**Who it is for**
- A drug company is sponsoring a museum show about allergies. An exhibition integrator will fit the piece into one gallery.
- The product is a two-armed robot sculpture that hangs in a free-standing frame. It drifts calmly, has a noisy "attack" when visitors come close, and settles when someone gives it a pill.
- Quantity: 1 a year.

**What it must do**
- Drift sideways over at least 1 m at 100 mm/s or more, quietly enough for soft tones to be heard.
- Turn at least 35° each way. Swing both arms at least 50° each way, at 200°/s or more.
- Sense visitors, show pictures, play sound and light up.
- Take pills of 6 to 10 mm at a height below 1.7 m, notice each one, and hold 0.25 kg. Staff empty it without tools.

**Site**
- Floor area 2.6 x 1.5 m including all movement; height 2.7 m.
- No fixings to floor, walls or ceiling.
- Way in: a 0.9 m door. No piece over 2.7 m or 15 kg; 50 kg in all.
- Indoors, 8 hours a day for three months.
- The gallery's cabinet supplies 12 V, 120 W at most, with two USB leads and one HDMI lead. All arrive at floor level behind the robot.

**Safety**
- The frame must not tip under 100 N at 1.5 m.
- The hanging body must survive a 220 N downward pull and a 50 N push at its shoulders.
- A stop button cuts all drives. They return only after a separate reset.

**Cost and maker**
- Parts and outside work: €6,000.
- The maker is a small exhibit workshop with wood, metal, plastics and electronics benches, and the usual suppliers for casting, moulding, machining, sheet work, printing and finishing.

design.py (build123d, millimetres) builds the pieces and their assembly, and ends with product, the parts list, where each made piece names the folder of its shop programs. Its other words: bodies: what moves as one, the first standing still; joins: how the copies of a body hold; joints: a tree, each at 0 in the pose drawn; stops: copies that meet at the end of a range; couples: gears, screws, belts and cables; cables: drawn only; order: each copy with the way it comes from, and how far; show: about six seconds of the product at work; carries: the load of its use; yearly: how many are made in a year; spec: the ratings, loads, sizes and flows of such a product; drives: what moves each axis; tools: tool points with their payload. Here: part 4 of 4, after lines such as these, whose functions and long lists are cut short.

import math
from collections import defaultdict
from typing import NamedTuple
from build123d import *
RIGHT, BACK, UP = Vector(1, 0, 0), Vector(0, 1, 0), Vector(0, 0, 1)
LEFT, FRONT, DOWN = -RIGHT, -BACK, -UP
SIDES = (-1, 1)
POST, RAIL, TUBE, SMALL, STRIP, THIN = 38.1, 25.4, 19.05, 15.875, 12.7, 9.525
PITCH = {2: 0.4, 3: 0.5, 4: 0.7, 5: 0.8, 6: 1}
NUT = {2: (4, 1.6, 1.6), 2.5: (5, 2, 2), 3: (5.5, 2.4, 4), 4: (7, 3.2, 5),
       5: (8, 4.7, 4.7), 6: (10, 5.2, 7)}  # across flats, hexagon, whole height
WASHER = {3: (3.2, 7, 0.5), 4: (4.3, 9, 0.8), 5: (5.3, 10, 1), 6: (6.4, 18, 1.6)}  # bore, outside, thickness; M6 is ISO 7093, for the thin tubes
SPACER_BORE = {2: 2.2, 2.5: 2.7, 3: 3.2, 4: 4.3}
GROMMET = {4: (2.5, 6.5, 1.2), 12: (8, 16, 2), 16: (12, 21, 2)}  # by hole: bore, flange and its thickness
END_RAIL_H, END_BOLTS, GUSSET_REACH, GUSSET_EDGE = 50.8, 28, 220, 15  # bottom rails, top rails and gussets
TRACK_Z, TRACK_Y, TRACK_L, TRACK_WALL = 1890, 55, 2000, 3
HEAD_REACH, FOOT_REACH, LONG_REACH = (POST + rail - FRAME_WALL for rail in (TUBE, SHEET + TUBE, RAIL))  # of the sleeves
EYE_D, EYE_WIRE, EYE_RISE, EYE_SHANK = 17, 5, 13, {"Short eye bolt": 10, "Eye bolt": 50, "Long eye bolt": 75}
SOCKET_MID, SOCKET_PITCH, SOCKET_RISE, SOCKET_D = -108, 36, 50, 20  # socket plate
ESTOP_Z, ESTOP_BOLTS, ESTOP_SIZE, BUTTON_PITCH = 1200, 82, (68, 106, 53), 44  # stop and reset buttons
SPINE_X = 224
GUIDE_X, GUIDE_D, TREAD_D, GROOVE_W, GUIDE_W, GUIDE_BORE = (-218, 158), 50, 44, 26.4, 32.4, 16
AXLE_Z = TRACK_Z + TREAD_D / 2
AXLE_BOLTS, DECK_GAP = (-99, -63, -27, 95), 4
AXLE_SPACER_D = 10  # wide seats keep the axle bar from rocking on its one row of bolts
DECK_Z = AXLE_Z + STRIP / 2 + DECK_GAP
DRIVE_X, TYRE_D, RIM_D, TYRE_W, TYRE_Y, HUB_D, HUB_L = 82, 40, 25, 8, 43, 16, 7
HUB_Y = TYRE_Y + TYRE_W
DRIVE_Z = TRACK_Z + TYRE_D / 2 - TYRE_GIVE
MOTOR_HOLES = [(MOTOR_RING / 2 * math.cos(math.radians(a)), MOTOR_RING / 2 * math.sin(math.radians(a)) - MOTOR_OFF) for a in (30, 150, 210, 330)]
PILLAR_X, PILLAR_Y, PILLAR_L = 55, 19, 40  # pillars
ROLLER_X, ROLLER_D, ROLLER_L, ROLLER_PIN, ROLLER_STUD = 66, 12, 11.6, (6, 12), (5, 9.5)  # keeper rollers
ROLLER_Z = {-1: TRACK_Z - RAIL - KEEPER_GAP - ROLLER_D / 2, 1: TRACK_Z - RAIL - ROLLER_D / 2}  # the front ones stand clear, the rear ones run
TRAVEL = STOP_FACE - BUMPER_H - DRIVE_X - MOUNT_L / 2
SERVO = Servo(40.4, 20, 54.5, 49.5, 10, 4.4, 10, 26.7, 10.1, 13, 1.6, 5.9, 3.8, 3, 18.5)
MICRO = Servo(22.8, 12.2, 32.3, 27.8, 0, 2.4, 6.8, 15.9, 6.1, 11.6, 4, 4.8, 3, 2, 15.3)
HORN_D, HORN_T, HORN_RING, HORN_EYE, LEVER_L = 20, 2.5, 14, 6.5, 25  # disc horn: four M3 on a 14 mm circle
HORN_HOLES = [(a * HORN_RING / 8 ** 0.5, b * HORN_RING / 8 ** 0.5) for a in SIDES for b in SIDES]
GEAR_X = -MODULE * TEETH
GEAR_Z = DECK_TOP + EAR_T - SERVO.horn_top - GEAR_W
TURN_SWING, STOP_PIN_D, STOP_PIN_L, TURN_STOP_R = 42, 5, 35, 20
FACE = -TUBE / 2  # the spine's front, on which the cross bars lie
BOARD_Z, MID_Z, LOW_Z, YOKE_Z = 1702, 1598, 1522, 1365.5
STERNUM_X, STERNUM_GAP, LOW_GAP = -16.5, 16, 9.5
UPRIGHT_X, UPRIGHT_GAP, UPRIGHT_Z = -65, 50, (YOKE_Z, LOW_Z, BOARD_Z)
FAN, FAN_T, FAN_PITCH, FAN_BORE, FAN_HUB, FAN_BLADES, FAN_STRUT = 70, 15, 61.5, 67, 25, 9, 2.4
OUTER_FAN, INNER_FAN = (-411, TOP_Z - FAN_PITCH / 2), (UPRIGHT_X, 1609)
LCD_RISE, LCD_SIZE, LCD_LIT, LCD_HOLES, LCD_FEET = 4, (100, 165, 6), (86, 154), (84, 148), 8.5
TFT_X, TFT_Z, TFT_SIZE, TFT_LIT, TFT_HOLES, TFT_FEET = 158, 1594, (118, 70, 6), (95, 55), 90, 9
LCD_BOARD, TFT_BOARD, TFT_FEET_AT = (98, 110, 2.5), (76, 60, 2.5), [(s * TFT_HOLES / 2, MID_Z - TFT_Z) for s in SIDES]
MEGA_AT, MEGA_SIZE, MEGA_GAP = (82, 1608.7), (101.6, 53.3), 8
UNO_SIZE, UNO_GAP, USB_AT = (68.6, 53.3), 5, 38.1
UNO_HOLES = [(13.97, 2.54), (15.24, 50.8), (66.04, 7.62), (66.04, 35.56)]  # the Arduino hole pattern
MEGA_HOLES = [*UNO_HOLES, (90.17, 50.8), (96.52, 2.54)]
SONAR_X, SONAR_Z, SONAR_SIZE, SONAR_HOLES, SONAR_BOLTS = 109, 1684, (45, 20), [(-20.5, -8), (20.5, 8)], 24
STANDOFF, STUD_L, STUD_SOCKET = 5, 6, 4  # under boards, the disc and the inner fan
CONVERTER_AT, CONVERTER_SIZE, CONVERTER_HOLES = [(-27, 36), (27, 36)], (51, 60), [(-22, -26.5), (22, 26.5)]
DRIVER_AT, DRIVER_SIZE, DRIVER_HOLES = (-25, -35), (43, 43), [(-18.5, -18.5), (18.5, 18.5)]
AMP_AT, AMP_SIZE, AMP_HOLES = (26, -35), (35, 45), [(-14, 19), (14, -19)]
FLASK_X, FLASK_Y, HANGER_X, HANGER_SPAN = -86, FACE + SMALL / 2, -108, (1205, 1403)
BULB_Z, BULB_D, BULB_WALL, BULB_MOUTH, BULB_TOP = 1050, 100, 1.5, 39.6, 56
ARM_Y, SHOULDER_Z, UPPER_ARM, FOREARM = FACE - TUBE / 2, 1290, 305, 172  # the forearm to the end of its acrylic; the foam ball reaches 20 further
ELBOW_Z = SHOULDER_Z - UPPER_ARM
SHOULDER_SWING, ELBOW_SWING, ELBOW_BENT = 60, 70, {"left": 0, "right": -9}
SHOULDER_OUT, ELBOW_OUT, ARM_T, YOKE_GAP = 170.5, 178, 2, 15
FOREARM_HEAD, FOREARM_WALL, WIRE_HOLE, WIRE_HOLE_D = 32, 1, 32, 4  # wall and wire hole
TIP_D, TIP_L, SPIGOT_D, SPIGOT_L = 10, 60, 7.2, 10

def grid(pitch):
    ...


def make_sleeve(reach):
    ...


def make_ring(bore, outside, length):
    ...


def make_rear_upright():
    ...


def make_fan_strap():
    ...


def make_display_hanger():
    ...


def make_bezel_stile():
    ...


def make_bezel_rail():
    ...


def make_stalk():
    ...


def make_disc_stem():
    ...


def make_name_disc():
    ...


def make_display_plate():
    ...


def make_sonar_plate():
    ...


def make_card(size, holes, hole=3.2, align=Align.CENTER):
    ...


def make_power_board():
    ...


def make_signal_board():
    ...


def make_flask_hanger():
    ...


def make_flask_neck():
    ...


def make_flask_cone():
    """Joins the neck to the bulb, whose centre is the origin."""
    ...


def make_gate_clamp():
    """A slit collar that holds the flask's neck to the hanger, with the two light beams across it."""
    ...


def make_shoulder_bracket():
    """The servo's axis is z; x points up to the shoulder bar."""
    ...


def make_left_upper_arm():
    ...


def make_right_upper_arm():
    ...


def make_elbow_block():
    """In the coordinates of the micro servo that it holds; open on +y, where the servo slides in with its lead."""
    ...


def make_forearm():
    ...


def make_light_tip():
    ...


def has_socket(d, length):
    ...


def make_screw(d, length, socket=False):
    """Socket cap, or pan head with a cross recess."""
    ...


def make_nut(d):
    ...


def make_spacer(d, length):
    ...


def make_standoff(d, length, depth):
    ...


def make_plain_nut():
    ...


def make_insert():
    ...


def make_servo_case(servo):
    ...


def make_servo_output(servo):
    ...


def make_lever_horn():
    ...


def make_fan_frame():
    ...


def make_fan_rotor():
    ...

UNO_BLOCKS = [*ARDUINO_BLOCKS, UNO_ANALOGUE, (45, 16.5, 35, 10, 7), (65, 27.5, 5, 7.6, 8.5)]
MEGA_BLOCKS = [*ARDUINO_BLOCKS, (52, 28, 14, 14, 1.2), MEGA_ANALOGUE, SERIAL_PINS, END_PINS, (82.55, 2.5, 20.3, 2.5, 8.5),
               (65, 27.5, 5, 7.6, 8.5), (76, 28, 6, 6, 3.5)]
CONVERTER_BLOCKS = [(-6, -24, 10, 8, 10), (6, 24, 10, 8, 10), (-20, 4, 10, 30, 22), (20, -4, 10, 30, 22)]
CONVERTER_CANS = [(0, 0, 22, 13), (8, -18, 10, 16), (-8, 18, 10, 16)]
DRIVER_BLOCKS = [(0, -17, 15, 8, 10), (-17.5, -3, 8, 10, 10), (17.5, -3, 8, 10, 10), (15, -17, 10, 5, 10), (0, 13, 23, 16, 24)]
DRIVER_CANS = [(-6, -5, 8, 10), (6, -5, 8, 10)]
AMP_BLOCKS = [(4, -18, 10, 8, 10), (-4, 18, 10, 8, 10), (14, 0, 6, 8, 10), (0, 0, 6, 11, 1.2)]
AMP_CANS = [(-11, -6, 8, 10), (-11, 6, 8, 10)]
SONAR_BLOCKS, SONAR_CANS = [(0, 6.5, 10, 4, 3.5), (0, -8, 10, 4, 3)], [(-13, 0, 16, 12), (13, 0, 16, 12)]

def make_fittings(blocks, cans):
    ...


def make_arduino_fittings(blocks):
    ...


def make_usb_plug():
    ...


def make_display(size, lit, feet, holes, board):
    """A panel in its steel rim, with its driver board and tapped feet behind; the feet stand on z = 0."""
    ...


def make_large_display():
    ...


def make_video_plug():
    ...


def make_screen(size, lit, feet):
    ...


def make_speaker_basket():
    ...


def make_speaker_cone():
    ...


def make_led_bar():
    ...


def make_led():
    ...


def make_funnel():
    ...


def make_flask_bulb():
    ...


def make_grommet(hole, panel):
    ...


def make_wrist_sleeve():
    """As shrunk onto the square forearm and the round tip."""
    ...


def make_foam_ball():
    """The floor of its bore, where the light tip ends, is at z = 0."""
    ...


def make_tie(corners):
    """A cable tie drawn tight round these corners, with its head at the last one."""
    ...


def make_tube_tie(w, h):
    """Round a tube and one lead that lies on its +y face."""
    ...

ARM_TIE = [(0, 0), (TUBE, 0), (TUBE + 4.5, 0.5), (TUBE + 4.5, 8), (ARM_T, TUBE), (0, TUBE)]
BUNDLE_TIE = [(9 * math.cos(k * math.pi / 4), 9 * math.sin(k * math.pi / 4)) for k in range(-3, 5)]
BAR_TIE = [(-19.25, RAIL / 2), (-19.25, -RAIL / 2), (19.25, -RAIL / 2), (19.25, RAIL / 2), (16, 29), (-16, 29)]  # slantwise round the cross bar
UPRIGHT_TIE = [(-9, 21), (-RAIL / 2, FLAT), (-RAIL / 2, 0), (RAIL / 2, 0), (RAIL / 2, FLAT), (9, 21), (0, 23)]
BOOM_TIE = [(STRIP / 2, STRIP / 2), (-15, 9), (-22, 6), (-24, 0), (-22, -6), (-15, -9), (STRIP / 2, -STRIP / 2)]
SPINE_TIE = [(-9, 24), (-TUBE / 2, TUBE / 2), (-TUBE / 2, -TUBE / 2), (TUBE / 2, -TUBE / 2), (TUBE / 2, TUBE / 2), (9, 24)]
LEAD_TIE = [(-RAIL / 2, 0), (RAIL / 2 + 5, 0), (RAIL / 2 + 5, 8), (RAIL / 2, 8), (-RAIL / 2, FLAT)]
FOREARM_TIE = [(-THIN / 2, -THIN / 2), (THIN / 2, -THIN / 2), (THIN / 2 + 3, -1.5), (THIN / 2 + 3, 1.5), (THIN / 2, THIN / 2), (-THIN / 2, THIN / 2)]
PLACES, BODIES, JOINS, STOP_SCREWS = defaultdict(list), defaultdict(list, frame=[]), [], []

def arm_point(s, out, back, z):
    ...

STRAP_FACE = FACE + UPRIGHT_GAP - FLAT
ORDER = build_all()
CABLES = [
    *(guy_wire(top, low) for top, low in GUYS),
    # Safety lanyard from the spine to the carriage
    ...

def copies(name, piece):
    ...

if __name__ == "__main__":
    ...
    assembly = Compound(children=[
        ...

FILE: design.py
        *copies("Plain nut", make_plain_nut()),  # Plain nut
        *copies("Power board", make_power_board()),  # Power board
        *copies("Signal board", make_signal_board()),  # Signal board
        *copies("Disc stem", make_disc_stem()),  # Disc stem
        *copies("Name disc", make_name_disc()),  # Name disc
        *copies("Uno", make_card(UNO_SIZE, UNO_HOLES, align=Align.MIN)),  # Uno
        *copies("Uno parts", make_arduino_fittings(UNO_BLOCKS)),  # Uno parts
        *copies("Mega", make_card(MEGA_SIZE, MEGA_HOLES, align=Align.MIN)),  # Mega
        *copies("Mega parts", make_arduino_fittings(MEGA_BLOCKS)),  # Mega parts
        *copies("USB plug", make_usb_plug()),  # USB plug
        *copies("Sonar plate", make_sonar_plate()),  # Sonar plate
        *copies("Sonar", make_card(SONAR_SIZE, SONAR_HOLES, 2.2)),  # Sonar
        *copies("Sonar parts", make_fittings(SONAR_BLOCKS, SONAR_CANS)),  # Sonar parts
        *copies("Display hanger", make_display_hanger()),  # Display hanger
        *copies("Small display", make_display(TFT_SIZE, TFT_LIT, TFT_FEET, TFT_FEET_AT, TFT_BOARD)),  # Small display
        *copies("Small screen", make_screen(TFT_SIZE, TFT_LIT, TFT_FEET)),  # Small screen
        *copies("Stalk", make_stalk()),  # Stalk
        *copies("LED bar", make_led_bar()),  # LED bar
        *copies("Speaker basket", make_speaker_basket()),  # Speaker basket
        *copies("Speaker cone", make_speaker_cone()),  # Speaker cone
        *copies("Fan frame", make_fan_frame()),  # Fan frame
        *copies("Fan rotor", make_fan_rotor()),  # Fan rotor
        *copies("Rear upright", make_rear_upright()),  # Rear upright
        *copies("Fan strap", make_fan_strap()),  # Fan strap
        *copies("Display plate", make_display_plate()),  # Display plate
        *copies("Converter", make_card(CONVERTER_SIZE, CONVERTER_HOLES)),  # Converter
        *copies("Converter parts", make_fittings(CONVERTER_BLOCKS, CONVERTER_CANS)),  # Converter parts
        *copies("Motor driver", make_card(DRIVER_SIZE, DRIVER_HOLES)),  # Motor driver
        *copies("Motor driver parts", make_fittings(DRIVER_BLOCKS, DRIVER_CANS)),  # Motor driver parts
        *copies("Amplifier", make_card(AMP_SIZE, AMP_HOLES)),  # Amplifier
        *copies("Amplifier parts", make_fittings(AMP_BLOCKS, AMP_CANS)),  # Amplifier parts
        *copies("Large display", make_large_display()),  # Large display
        *copies("Large screen", make_screen(LCD_SIZE, LCD_LIT, LCD_FEET)),  # Large screen
        *copies("Video plug", make_video_plug()),  # Video plug
        *copies("Bezel stile", make_bezel_stile()),  # Bezel stile
        *copies("Bezel rail", make_bezel_rail()),  # Bezel rail
        *copies("Shoulder bracket", make_shoulder_bracket()),  # Shoulder bracket
        *copies("Left upper arm", make_left_upper_arm()),  # Left upper arm
        *copies("Elbow block", make_elbow_block()),  # Elbow block
        *copies("Micro servo case", make_servo_case(MICRO)),  # Micro servo case
        *copies("Micro servo output", make_servo_output(MICRO)),  # Micro servo output
        *copies("Tapping screw", make_screw(2.2, 9.5)),  # Tapping screw
        *copies("Lever horn", make_lever_horn()),  # Lever horn
        *copies("Light tip", make_light_tip()),  # Light tip
        *copies("Tip LED", make_led()),  # Tip LED
        *copies("Forearm", make_forearm()),  # Forearm
        *copies("Wrist sleeve", make_wrist_sleeve()),  # Wrist sleeve
        *copies("Foam ball", make_foam_ball()),  # Foam ball
        *copies("Forearm grommet", make_grommet(WIRE_HOLE_D, FOREARM_WALL)),  # Forearm grommet
        *copies("Forearm tie", make_tie(FOREARM_TIE)),  # Forearm tie
        *copies("Arm tie", make_tie(ARM_TIE)),  # Arm tie
        *copies("Right upper arm", make_right_upper_arm()),  # Right upper arm
        *copies("Flask hanger", make_flask_hanger()),  # Flask hanger
        *copies("Flask bulb", make_flask_bulb()),  # Flask bulb
        *copies("Flask cone", make_flask_cone()),  # Flask cone
        *copies("Flask neck", make_flask_neck()),  # Flask neck
        *copies("Gate clamp", make_gate_clamp()),  # Gate clamp
        *copies("Insert M3", make_insert()),  # Insert M3
        *copies("Gate LED", make_led()),  # Gate LED
        *copies("Gate sensor", make_led()),  # Gate sensor
        *copies("Funnel", make_funnel()),  # Funnel
        *copies("Upright tie", make_tie(UPRIGHT_TIE)),  # Upright tie
        *copies("Lead tie", make_tie(LEAD_TIE)),  # Lead tie
        *copies("Spine tie", make_tie(SPINE_TIE)),  # Spine tie
        *copies("Boom tie", make_tie(BOOM_TIE)),  # Boom tie
        *copies("Post tie", make_tube_tie(POST, POST)),  # Post tie
        *copies("Foot tie", make_tube_tie(END_RAIL_H, TUBE)),  # Foot tie
        *copies("Rail tie", make_tube_tie(RAIL, RAIL)),  # Rail tie
        *copies("Bar tie", make_tie(BAR_TIE)),  # Bar tie
        *copies("Bundle tie", make_tie(BUNDLE_TIE)),  # Bundle tie
        *copies("Nut M2", make_nut(2)),  # Nut M2
        *copies("Nut M2.5", make_nut(2.5)),  # Nut M2.5
        *copies("Nut M3", make_nut(3)),  # Nut M3
        *copies("Nut M4", make_nut(4)),  # Nut M4
        *copies("Nut M5", make_nut(5)),  # Nut M5
        *copies("Nut M6", make_nut(6)),  # Nut M6
        *copies("Screw M2x12", make_screw(2, 12)),  # Screw M2x12
        *copies("Screw M2x14", make_screw(2, 14)),  # Screw M2x14
        *copies("Screw M2.5x25", make_screw(2.5, 25)),  # Screw M2.5x25
        *copies("Screw M3x5", make_screw(3, 5)),  # Screw M3x5
        *copies("Screw M3x6", make_screw(3, 6)),  # Screw M3x6
        *copies("Screw M3x8", make_screw(3, 8)),  # Screw M3x8
        *copies("Screw M3x10", make_screw(3, 10)),  # Screw M3x10
        *copies("Screw M3x12", make_screw(3, 12)),  # Screw M3x12
        *copies("Screw M3x14", make_screw(3, 14)),  # Screw M3x14
        *copies("Screw M3x16", make_screw(3, 16)),  # Screw M3x16
        *copies("Screw M3x20", make_screw(3, 20)),  # Screw M3x20
        *copies("Screw M3x25", make_screw(3, 25)),  # Screw M3x25
        *copies("Cap screw M3x25", make_screw(3, 25, socket=True)),  # Cap screw M3x25
        *copies("Screw M3x30", make_screw(3, 30)),  # Screw M3x30
        *copies("Screw M3x35", make_screw(3, 35)),  # Screw M3x35
        *copies("Screw M3x40", make_screw(3, 40)),  # Screw M3x40
        *copies("Screw M3x45", make_screw(3, 45)),  # Screw M3x45
        *copies("Screw M3x50", make_screw(3, 50)),  # Screw M3x50
        *copies("Screw M4x8", make_screw(4, 8)),  # Screw M4x8
        *copies("Screw M4x12", make_screw(4, 12)),  # Screw M4x12
        *copies("Screw M4x45", make_screw(4, 45)),  # Screw M4x45
        *copies("Screw M4x50", make_screw(4, 50)),  # Screw M4x50
        *copies("Screw M4x60", make_screw(4, 60)),  # Screw M4x60
        *copies("Screw M5x16", make_screw(5, 16)),  # Screw M5x16
        *copies("Screw M6x16", make_screw(6, 16)),  # Screw M6x16
        *copies("Screw M6x40", make_screw(6, 40)),  # Screw M6x40
        *copies("Screw M6x55", make_screw(6, 55)),  # Screw M6x55
        *copies("Screw M6x70", make_screw(6, 70)),  # Screw M6x70
        *copies("Screw M6x75", make_screw(6, 75)),  # Screw M6x75
        *copies("Sleeve M6x38", make_sleeve(POST)),  # Sleeve M6x38
        *copies("Sleeve M6x56", make_sleeve(HEAD_REACH)),  # Sleeve M6x56
        *copies("Sleeve M6x58", make_sleeve(FOOT_REACH)),  # Sleeve M6x58
        *copies("Sleeve M6x62", make_sleeve(LONG_REACH)),  # Sleeve M6x62
        *copies("Spacer M2x3", make_spacer(2, 3)),  # Spacer M2x3
        *copies("Spacer M2.5x8", make_spacer(2.5, MEGA_GAP)),  # Spacer M2.5x8
        *copies("Spacer M3x4", make_ring(SPACER_BORE[3], AXLE_SPACER_D, DECK_GAP)),  # Spacer M3x4
        *copies("Spacer M3x5", make_spacer(3, 5)),  # Spacer M3x5
        *copies("Spacer M3x9.5", make_spacer(3, LOW_GAP)),  # Spacer M3x9.5
        *copies("Spacer M3x15", make_spacer(3, 15)),  # Spacer M3x15
        *copies("Spacer M3x16", make_spacer(3, 16)),  # Spacer M3x16
        *copies("Spacer M4x15", make_spacer(4, 15)),  # Spacer M4x15
        *copies("Standoff M3x50", make_standoff(3, UPRIGHT_GAP, 8)),  # Standoff M3x50
        *copies("Standoff M4x40", make_standoff(4, PILLAR_L, 10)),  # Standoff M4x40
        *copies("Washer M3", make_ring(*WASHER[3])),  # Washer M3
        *copies("Washer M4", make_ring(*WASHER[4])),  # Washer M4
        *copies("Washer M5", make_ring(*WASHER[5])),  # Washer M5
        *copies("Washer M6", make_ring(*WASHER[6])),  # Washer M6
    ])


def made(names, material, finish, **more):
    return {name: {"folder": name.lower().replace(" ", "_"), "material": material, "finish": finish, **more} for name in names.split(", ")}


def bought(what, material, finish, grams, **more):
    return {"bought": what, "material": material, "finish": finish, "grams": grams, **more}


def screw_standard(size):
    d, length = map(float, size[1:].split("x"))
    return f"{'ISO4762' if has_socket(d, length) else 'ISO7045'} {size}"


def threads(d, points, start, end, male=False, pitch=None):
    return [{"male": male, "d": d, "pitch": pitch or PITCH[d], "from": [x, y, start], "to": [x, y, end]} for x, y in points]


def hinge(name, parent, body, at, axis, swing=None, stands_at=0):
    return {"name": name, "type": "hinge", "on": parent, "moves": body, "at": list(Vector(at) + RIGHT * SPINE_X), "axis": list(axis),
            **({"range": [-swing - stands_at, swing - stands_at]} if swing else {})}


def pose(travel, turn, shoulders, elbows, fans, seconds):
    return {"move": {"travel": travel, "turn": turn, "left shoulder": shoulders[0], "right shoulder": shoulders[1], "left elbow": elbows[0],
                     "right elbow": elbows[1],
                     "outer fan": fans, "inner fan": fans}, "seconds": seconds}


CENTRE = [(0, 0)]
MOTOR_NAME = "gear motor 37 mm, 12 V, 60 rpm, 0.5 N m"
SERVO_NAME = "hobby servo standard 60 g, digital, 180 deg, 2 N m"
MICRO_NAME = "hobby servo micro 13 g, metal gears, 0.18 N m"
FAN_NAME = "axial fan 70 x 70 x 15 with brushless motor, 12 V 2 W"
BEARING_NAME = "flanged ball bearing F6802-ZZ 15 x 24 x 5"
STOP_NAME = "emergency stop box 68 x 106 with two M4 inserts and gland: latching 40 mm head, 1 NC 3 A, and reset button, 1 NO 3 A"
LCD_NAME = "7 inch HDMI LCD 1024 x 600 with audio out, 5 V 3 W"
TFT_NAME = "4.3 inch serial TFT display, 5 V 1.3 W"
SPEAKER_NAME = "oval loudspeaker 58 x 130, 8 ohm 10 W"
BOARDS = {"Mega": ("Arduino Mega 2560 controller, 5 V 0.5 W", 18, 19), "Uno": ("Arduino Uno controller, 5 V 0.3 W", 12, 13),
          "Converter": ("adjustable step-down converter module, 12 V in, 10 A out", 12, 53),
          "Motor driver": ("dual H-bridge motor driver module, 12 V, 2 x 2 A", 7, 19),
          "Amplifier": ("mono class D amplifier module, 12 V, 8 W out", 6, 9), "Sonar": ("ultrasonic ranging module HC-SR04, 5 V 0.1 W", 3, 6)}

product = {
    "name": "Allergy robot",
    "yearly": 1,
    "pieces": {
        **made("Rear post, Front post, Button post, Long rail, Socket rail, Head rail, Foot rail, Backing bar, Side rail, Front track, Rear track, "
               "Bridge rung, Stop block, Axle bar, Cable boom, Motor mount, Spine, Front spine, Equipment bar, Board bar, Middle bar, Low bar, "
               "Shoulder bar, Rear upright, Fan strap, Display hanger, Bezel stile, Bezel rail, Stalk, Disc stem, "
               "Flask hanger, Flask neck, Left upper arm, Right upper arm, Forearm", "aluminium 6063-T6", "aluminium"),
        **made("Gusset, Socket plate, Keeper plate, Name disc, Display plate, Board tray, Sonar plate, Shoulder bracket",
               "aluminium 5052-H32", "aluminium"),
        **made("Carriage plate, Pilot pillar, Drive wheel, Axle sleeve, Axle washer, Shaft collar", "aluminium 6061-T6", "aluminium"),
        **made("Sleeve M6x38, Sleeve M6x56, Sleeve M6x58, Sleeve M6x62", "aluminium 6061-T6", "aluminium"),
        **made("Foot plate", "mild steel S235", "dark grey paint"),
        **made("Turn shaft", "stainless steel 303", "stainless steel"),
        **made("Guide wheel", "acetal (POM)", "#1c46c8 plastic"),
        **made("Keeper roller, Shaft gear, Servo gear", "acetal (POM)", "black plastic"),
        **made("Tyre", "rubber NR", "black rubber"),
        **made("Light tip", "acrylic", "white plastic"),
        **made("Gate clamp", "PETG", "#a9c9ea plastic"),
        **made("Elbow block", "PETG", "#2f8fdc plastic"),
        **made("Flask cone", "PETG", "white plastic"),
        **made("Power board, Signal board", "FR4", "#123a9c plastic"),
        **{name: {"bought": screw_standard(name.split()[1]), "finish": "zinc steel"} for name in PLACES if name.startswith("Screw")},
        **{f"Nut M{d}": {"bought": f"{'ISO4032' if hexagon == whole else 'ISO10511'} M{d}"} for d, (_, hexagon, whole) in NUT.items()},
        **{f"Washer M{d}": {"bought": f"ISO7089 M{d}"} for d in (3, 4, 5)},
        "Washer M6": bought("large washer ISO7093 M6, 18 x 1.6, zinc steel", "steel", "zinc steel", 2.8),
        "Insert M3": {"bought": "INSERT M3x4"},
        "Spacer M2.5x8": bought("round spacer M2.5 x 8, bore 2.7, outside 5, nylon", "pa6", "white plastic", 0.13),
        "Spacer M2x3": bought("round spacer M2 x 3, bore 2.2, outside 4, nylon", "pa6", "white plastic", 0.03),
        "Spacer M3x4": bought(f"aluminium round spacer M3 x 4, plain, outside {AXLE_SPACER_D}", "aluminium", "aluminium", 0.76),
        "Spacer M3x5": bought("round spacer M3 x 5, bore 3.2, outside 6, nylon", "pa6", "white plastic", 0.12),
        **{f"Spacer M{d}x{length}": bought(f"aluminium round spacer M{d} x {length}, plain, outside {2 * d}", "aluminium", "aluminium", grams)
           for d, length, grams in ((3, 9.5, 0.52), (3, 15, 0.82), (3, 16, 0.87), (4, 15, 1.45))},
        "Standoff M3x50": bought("hexagon standoff M3 x 50, female-female, 5.5 across flats, brass", "brass", "nickel", 10.4,
                                 threads=threads(3, CENTRE, 0, 8) + threads(3, CENTRE, 50, 42)),
        "Standoff M4x40": bought("hexagon standoff M4 x 40, female-female, 7 across flats, brass", "brass", "nickel", 12.8,
                                 threads=threads(4, CENTRE, 0, 10) + threads(4, CENTRE, 40, 30)),
        "Board post": bought("male-female hexagon standoff M3 x 5 + 6, 5.5 across flats, brass", "brass", "nickel", 1.2,
                             threads=threads(3, CENTRE, STANDOFF, STANDOFF - STUD_SOCKET) + threads(3, CENTRE, 0, -STUD_L, True)),
        "Plain nut": {"bought": "ISO4032 M3"},
        "Cap screw M3x25": {"bought": "ISO4762 M3x25", "finish": "zinc steel"},
        "Tapping screw": {"bought": "TAPPING 2.2x9.5"},
        "Set screw": {"bought": "ISO4026 M3x5"},
        "Shoulder screw": bought("shoulder screw 6 x 12, M5, ISO 7379, 12.9", "alloy steel 12.9", "blackened steel", 6.4,
                                 threads=threads(ROLLER_STUD[0], CENTRE, -2.4, -ROLLER_STUD[1], True)),
        "Spring pin": bought("slotted spring pin ISO 8752 3 x 24, heavy duty, 6.32 kN", "spring steel", "blackened steel", 0.66),
        "Stop pin": bought("slotted spring pin ISO 8752 5 x 35, heavy duty, 17.54 kN", "spring steel", "blackened steel", 3.2),
        **{name: bought(f"collar eye bolt M6 x {shank}, eye 12", "steel", "zinc steel", 12 + shank // 5, threads=threads(6, CENTRE, 0, -shank, True))
           for name, shank in EYE_SHANK.items()},
        "Turnbuckle": bought("turnbuckle M4, hook and eye, 60 kg", "steel", "zinc steel", 40),
        "Post plug": bought("ribbed end plug for square tube 38.1 x 1.2", "polyethylene", "black plastic", 8.5),
        "Bumper": {"bought": "FOOT 10x3"},
        "Floor pad": {"bought": "FOOT 30x3"},
        "Lead clip": bought("self-adhesive cable tie mount 13 x 13 with its tie", "pa66", "black plastic", 0.4),
        "Wrist sleeve": bought("adhesive-lined heat-shrink sleeve 19 / 6, 22 long", "polyolefin", "black plastic", 0.5, flexible=True),
        "Foam ball": bought("soft foam ball 50 mm, white, with a 10 mm hole 30 deep", "polyurethane foam", "white plastic", 2, flexible=True),
        "Magnet": {"bought": "MAGNET 15x8"},
        "Reed switch": bought("flange reed switch 23 x 14 x 6, 10 W", "pbt", "black plastic", 4),
        **{name: bought(what, "zinc alloy, nickel plated", "nickel", 19, threads=threads(SOCKET_D, CENTRE, 0, 13, True, 1))
           for name, what in (("Power socket", "round panel socket GX20, 2 pins, 10 A"), ("USB socket", "round USB panel socket M20"),
                              ("Video socket", "round HDMI panel socket M20"))},
        "Socket nut": bought("panel nut M20 x 1", "brass", "nickel", 2.4, threads=threads(SOCKET_D, CENTRE, 0, 2, pitch=1)),
        "Stop box": bought(STOP_NAME, "abs", "yellow plastic", 110, threads=threads(4, [(0, s * ESTOP_BOLTS / 2) for s in SIDES], 0, 9)),
        "Stop button": bought(STOP_NAME, "pa6", "red plastic", 28),
        "Reset button": bought(STOP_NAME, "pa6", "#1c46c8 plastic", 18),
        "Wheel bearing outer": {"bought": "BEARING 626"},
        "Wheel bearing inner": {"bought": "BEARING 626"},
        "Turn bearing outer": bought(BEARING_NAME, "bearing steel", "steel", 4.2),
        "Turn bearing inner": bought(BEARING_NAME, "bearing steel", "steel", 1.9),
        "Gear motor": bought(MOTOR_NAME, "steel", "zinc steel", 158, threads=threads(3, MOTOR_HOLES, 0, -3)),
        "Motor shaft": bought(MOTOR_NAME, "steel", "steel", 7),
        "Servo case": bought(SERVO_NAME, "pa6, glass-filled", "black plastic", 58.8),
        "Servo output": bought(SERVO_NAME, "brass", "brass", 1.2,
                               threads=threads(3, CENTRE, SERVO.spline_top, SERVO.spline_top - SERVO.spline_h - 1)),
        "Disc horn": bought("aluminium disc horn 20 mm, 25 teeth, four M3", "aluminium", "aluminium", 3,
                            threads=threads(3, HORN_HOLES, SERVO.horn_top, SERVO.horn_top - HORN_T)),
        "Micro servo case": bought(MICRO_NAME, "pa6, glass-filled", "black plastic", 12.7),
        "Micro servo output": bought(MICRO_NAME, "brass", "brass", 0.7,
                                     threads=threads(2, CENTRE, MICRO.spline_top, MICRO.spline_top - MICRO.spline_h - 1)),
        "Lever horn": bought("aluminium single-arm horn 25 mm, 21 teeth, M2", "aluminium", "aluminium", 1.3,
                             threads=threads(2, [(-LEVER_L, 0)], MICRO.horn_top, MICRO.horn_top - HORN_T)),
        "Fan frame": bought(FAN_NAME, "pbt, glass-filled", "black plastic", 30),
        "Fan rotor": bought(FAN_NAME, "pbt, glass-filled", "#1b2a66 plastic", 19),
        **{name: bought(what, "FR4", "#1447b8 plastic", card) for name, (what, card, parts) in BOARDS.items()},
        **{f"{name} parts": bought(what, "electronic parts", "aluminium" if name == "Sonar" else "#1a2033 plastic", parts)
           for name, (what, card, parts) in BOARDS.items()},
        "USB plug": bought("USB type B plug, moulded on its lead", "pvc", "#2f7fdc plastic", 6),
        "Video plug": bought("HDMI type A plug, moulded on its lead", "pvc", "black plastic", 6),
        "Large display": bought(LCD_NAME, "steel and FR4", "stainless steel", 190, threads=threads(3, grid(LCD_HOLES), 0, 7)),
        "Large screen": bought(LCD_NAME, "glass", "#0a8fdc plastic", 30),
        "Small display": bought(TFT_NAME, "abs and FR4", "white plastic", 85, threads=threads(3, TFT_FEET_AT, 0, 7)),
        "Small screen": bought(TFT_NAME, "glass", "#0a9fe0 plastic", 11),
        "Speaker basket": bought(SPEAKER_NAME, "steel", "#2a4f96 paint", 160),
        "Speaker cone": bought(SPEAKER_NAME, "paper", "#14275e plastic", 8),
        "LED bar": bought("LED bar display, 8 RGB LEDs in a black case, 5 V 0.5 W", "abs", "black plastic", 6),
        "Tip LED": {"bought": "LED 3"},
        "Gate LED": bought("infrared LED 3 mm, 850 nm, 20 mA, 0.03 W", "epoxy", "clear", 0.15),
        "Gate sensor": bought("phototransistor 3 mm, 850 nm", "epoxy", "black plastic", 0.15),
        "Funnel": bought("powder funnel 65 mm, stem 13.6", "PP", "white plastic", 9),
        "Flask bulb": bought("round clear PETG flask 100 mm, screw neck GPI 43-400", "PETG", "clear", 59),
        **{f"{name} grommet": bought(f"rubber grommet for a {hole} mm hole, {hole} x {GROMMET[hole][0]}, {panel} mm panel", "rubber", "black rubber",
                                     grams, flexible=True)
           for name, hole, panel, grams in (("Plate", 16, 4.8, 1.7), ("Keeper", 16, 3, 1.5), ("Small plate", 12, 4.8, 1.2),
                                            ("Small keeper", 12, 3, 1), ("Forearm", 4, 1, 0.1))},
        **{f"{name} tie": bought(f"cable tie 2.5 x {length}, nylon, 80 N", "pa66", "black plastic", length / 400, flexible=True)
           for length, names in ((100, "Arm Forearm Bundle Lead Upright"), (200, "Bar Boom Spine Post Foot Rail")) for name in names.split()},
    },
    "bodies": dict(BODIES),
    "joins": JOINS,

    "joints": [
        {"name": "travel", "type": "slide", "on": "frame", "moves": "carriage", "at": [SPINE_X, 0, TRACK_Z], "axis": [1, 0, 0],
         "range": [-TRAVEL - SPINE_X, TRAVEL - SPINE_X]},
        hinge("turn", "carriage", "torso", (0, 0, DECK_Z), UP, TURN_SWING),
        hinge("turn gear", "carriage", "turn gear", (GEAR_X, 0, GEAR_Z), UP),
        *(joint for s, side, guide_x in zip(SIDES, ("left", "right"), GUIDE_X) for joint in (
            hinge(f"{side} shoulder", "torso", f"{side} upper arm", arm_point(s, SHOULDER_OUT + SERVO.up, 0, SHOULDER_Z), LEFT, SHOULDER_SWING),
            hinge(f"{side} elbow", f"{side} upper arm", f"{side} forearm", arm_point(s, ELBOW_OUT - MICRO.up, 0, ELBOW_Z), LEFT, ELBOW_SWING,
                  ELBOW_BENT[side]),
            hinge(f"{side} drive wheel", "carriage", f"{side} drive wheel", (s * DRIVE_X, HUB_Y, DRIVE_Z), BACK),
            hinge(f"{side} pinch wheel", "carriage", f"{side} pinch wheel", (s * ROLLER_X, TYRE_Y + TYRE_W / 2, ROLLER_Z[1]), BACK),
            hinge(f"{side} guide wheel", "carriage", f"{side} guide wheel", (guide_x, -TRACK_Y, AXLE_Z), BACK))),
        hinge("outer fan", "torso", "outer fan", (OUTER_FAN[0], FACE + FAN_T / 2, OUTER_FAN[1]), FRONT),
        hinge("inner fan", "torso", "inner fan", (INNER_FAN[0], STRAP_FACE - STANDOFF - FAN_T / 2, INNER_FAN[1]), FRONT),
    ],
    # The controller turns back before these stops: at the reed switches, and two degrees short on the turn
    "stops": [stop for k, s in enumerate(SIDES, 1) for stop in (
        {"joint": "travel", "at": s * TRAVEL - SPINE_X, "between": [f"Motor mount-{k}", f"Bumper-{k}"]},
        {"joint": "turn", "at": -s * TURN_SWING, "between": ["Stop pin-1", STOP_SCREWS[k - 1]]})],
    "couples": [
        {"follows": "turn gear", "drive": "turn", "ratio": -1, "between": ["Servo gear-1", "Shaft gear-1"]},
        *({"follows": f"{side} {wheel} wheel", "drive": "travel", "between": [f"{piece}-{k}", track], "friction": True}
          for k, side in enumerate(("left", "right"), 1)
          for wheel, piece, track in (("drive", "Tyre", "Rear track-1"), ("guide", "Guide wheel", "Front track-1"))),
    ],
    # The travel's peak force takes a friction of 0.42 under the tyres' 48 N; servos are rated at a third of their stall torque at 6 V
    "drives": [
        {"joint": "travel", "by": ["Gear motor-1", "Motor shaft-1"], "rated": 15, "peak": 20, "speed": 125},
        {"joint": "turn", "by": ["Servo case-1", "Servo output-1"], "rated": 0.6, "peak": 1.7, "speed": 60},
        *({"joint": f"{side} shoulder", "by": [f"Servo case-{k}", f"Servo output-{k}"], "rated": 0.6, "peak": 1.8, "speed": 250}
          for k, side in enumerate(("left", "right"), 2)),
        *({"joint": f"{side} elbow", "by": [f"Micro servo case-{k}", f"Micro servo output-{k}"], "rated": 0.06, "peak": 0.18, "speed": 400}
          for k, side in enumerate(("left", "right"), 1)),
        # The fans are no controlled axes: they run whenever the relay is closed
        *({"joint": f"{fan} fan", "by": [f"Fan frame-{k}", f"Fan rotor-{k}"], "rated": 0.002, "peak": 0.003, "speed": 21000}
          for k, fan in enumerate(("outer", "inner"), 1)),
    ],
    "tools": [*({"on": f"Light tip-{k}", "at": list((at * Pos(0, 0, -TIP_L)).position), "payload_kg": 0}
                for k, at in enumerate(PLACES["Light tip"], 1)),
              {"on": "Flask bulb-1", "at": [SPINE_X + FLASK_X, FLASK_Y, BULB_Z], "payload_kg": 0.25}],
    # Rails and what they feed:
    # - 12 V 10 A from the floor supply, by the power socket and the 7 mm cable (2 x 1.5 mm2) to the power board's 10 A fuse.
    # - Always on, behind a 2 A resettable fuse: the 5 V converter (0.5 A; 5 V 0.6 A to the large display by the white lead, 0.26 A to the
    #   small one by red and black wires) and the amplifier (0.9 A; sound from the display's jack, two wires on to the speaker).
    # - Behind the 10 A relay: the 6 V converter (5 A), the motor driver (3 A) and two fans (0.17 A each behind a 0.75 A resettable fuse).
    #   The relay holds itself through the stop button, by the three-core 3.5 mm lead; only the reset button pulls it in again.
    # - 6 V 10 A to the signal board: turn and shoulder servos (2.4 A each at stall) and elbow servos (0.7 A each), each on three cores,
    #   a keyed header and a resettable fuse of its own (2.6 A, 0.75 A); by a 0.35 A fuse and a diode, 5.2 V 0.15 A for the lights.
    # - 5 V 0.5 A by each USB lead from the computer: Mega and Uno; the sonar takes 15 mA from the Mega's power header. All share one ground.
    # Mega: five servo pulses and the 6 V sense (through the signal board), the dual H-bridge (two wires to each of the two travel motors,
    #   1.5 A at stall), three reed switches with an input each, the sonar and the small display's serial line.
    #   When the 6 V drops it ends all pulses; after a reset it eases the arms up from hanging and homes on the left end switch.
    #   The middle switch then gives two marks in known order, and a mark that comes late stops the travel.
    # Uno, through the signal board: two tip LEDs, the LED bar, and the gate's two infrared LEDs and two sensors, each pair in series.
    # No axis has a brake; each servo has its own potentiometer.
    "cables": CABLES,
    "order": ORDER,
    "show": [
        {"light": True, "seconds": 0.3},
        pose(-230, 20, (25, -15), (25, 15), 720, 2),
        pose(-290, -10, (58, 50), (68, -40), 1440, 0.5),
        pose(-350, -40, (-40, 58), (-55, 68), 2160, 0.5),
        pose(-410, -10, (58, -40), (68, -55), 2880, 0.5),
        pose(-470, 20, (-25, 55), (-40, 65), 3600, 0.5),
        pose(-620, 0, (0, 0), (0, 0), 4320, 2),
    ],
    "carries": [{"on": ["Flask bulb-1"], "newtons": 2.5}],
    "spec": {"grams": 16200 + 2 * 10700, "volts": 12, "watts": 120,
             # The suspension holds five times what hangs on it, and a visitor's push
             "loads": [{"on": "Spine-1", "newtons": 220, "way": [0, 0, -1], "at": [SPINE_X, 0, YOKE_Z]},
                       {"on": "Spine-1", "newtons": 50, "way": [0, 1, 0], "at": [SPINE_X, 0, YOKE_Z]}]},
}
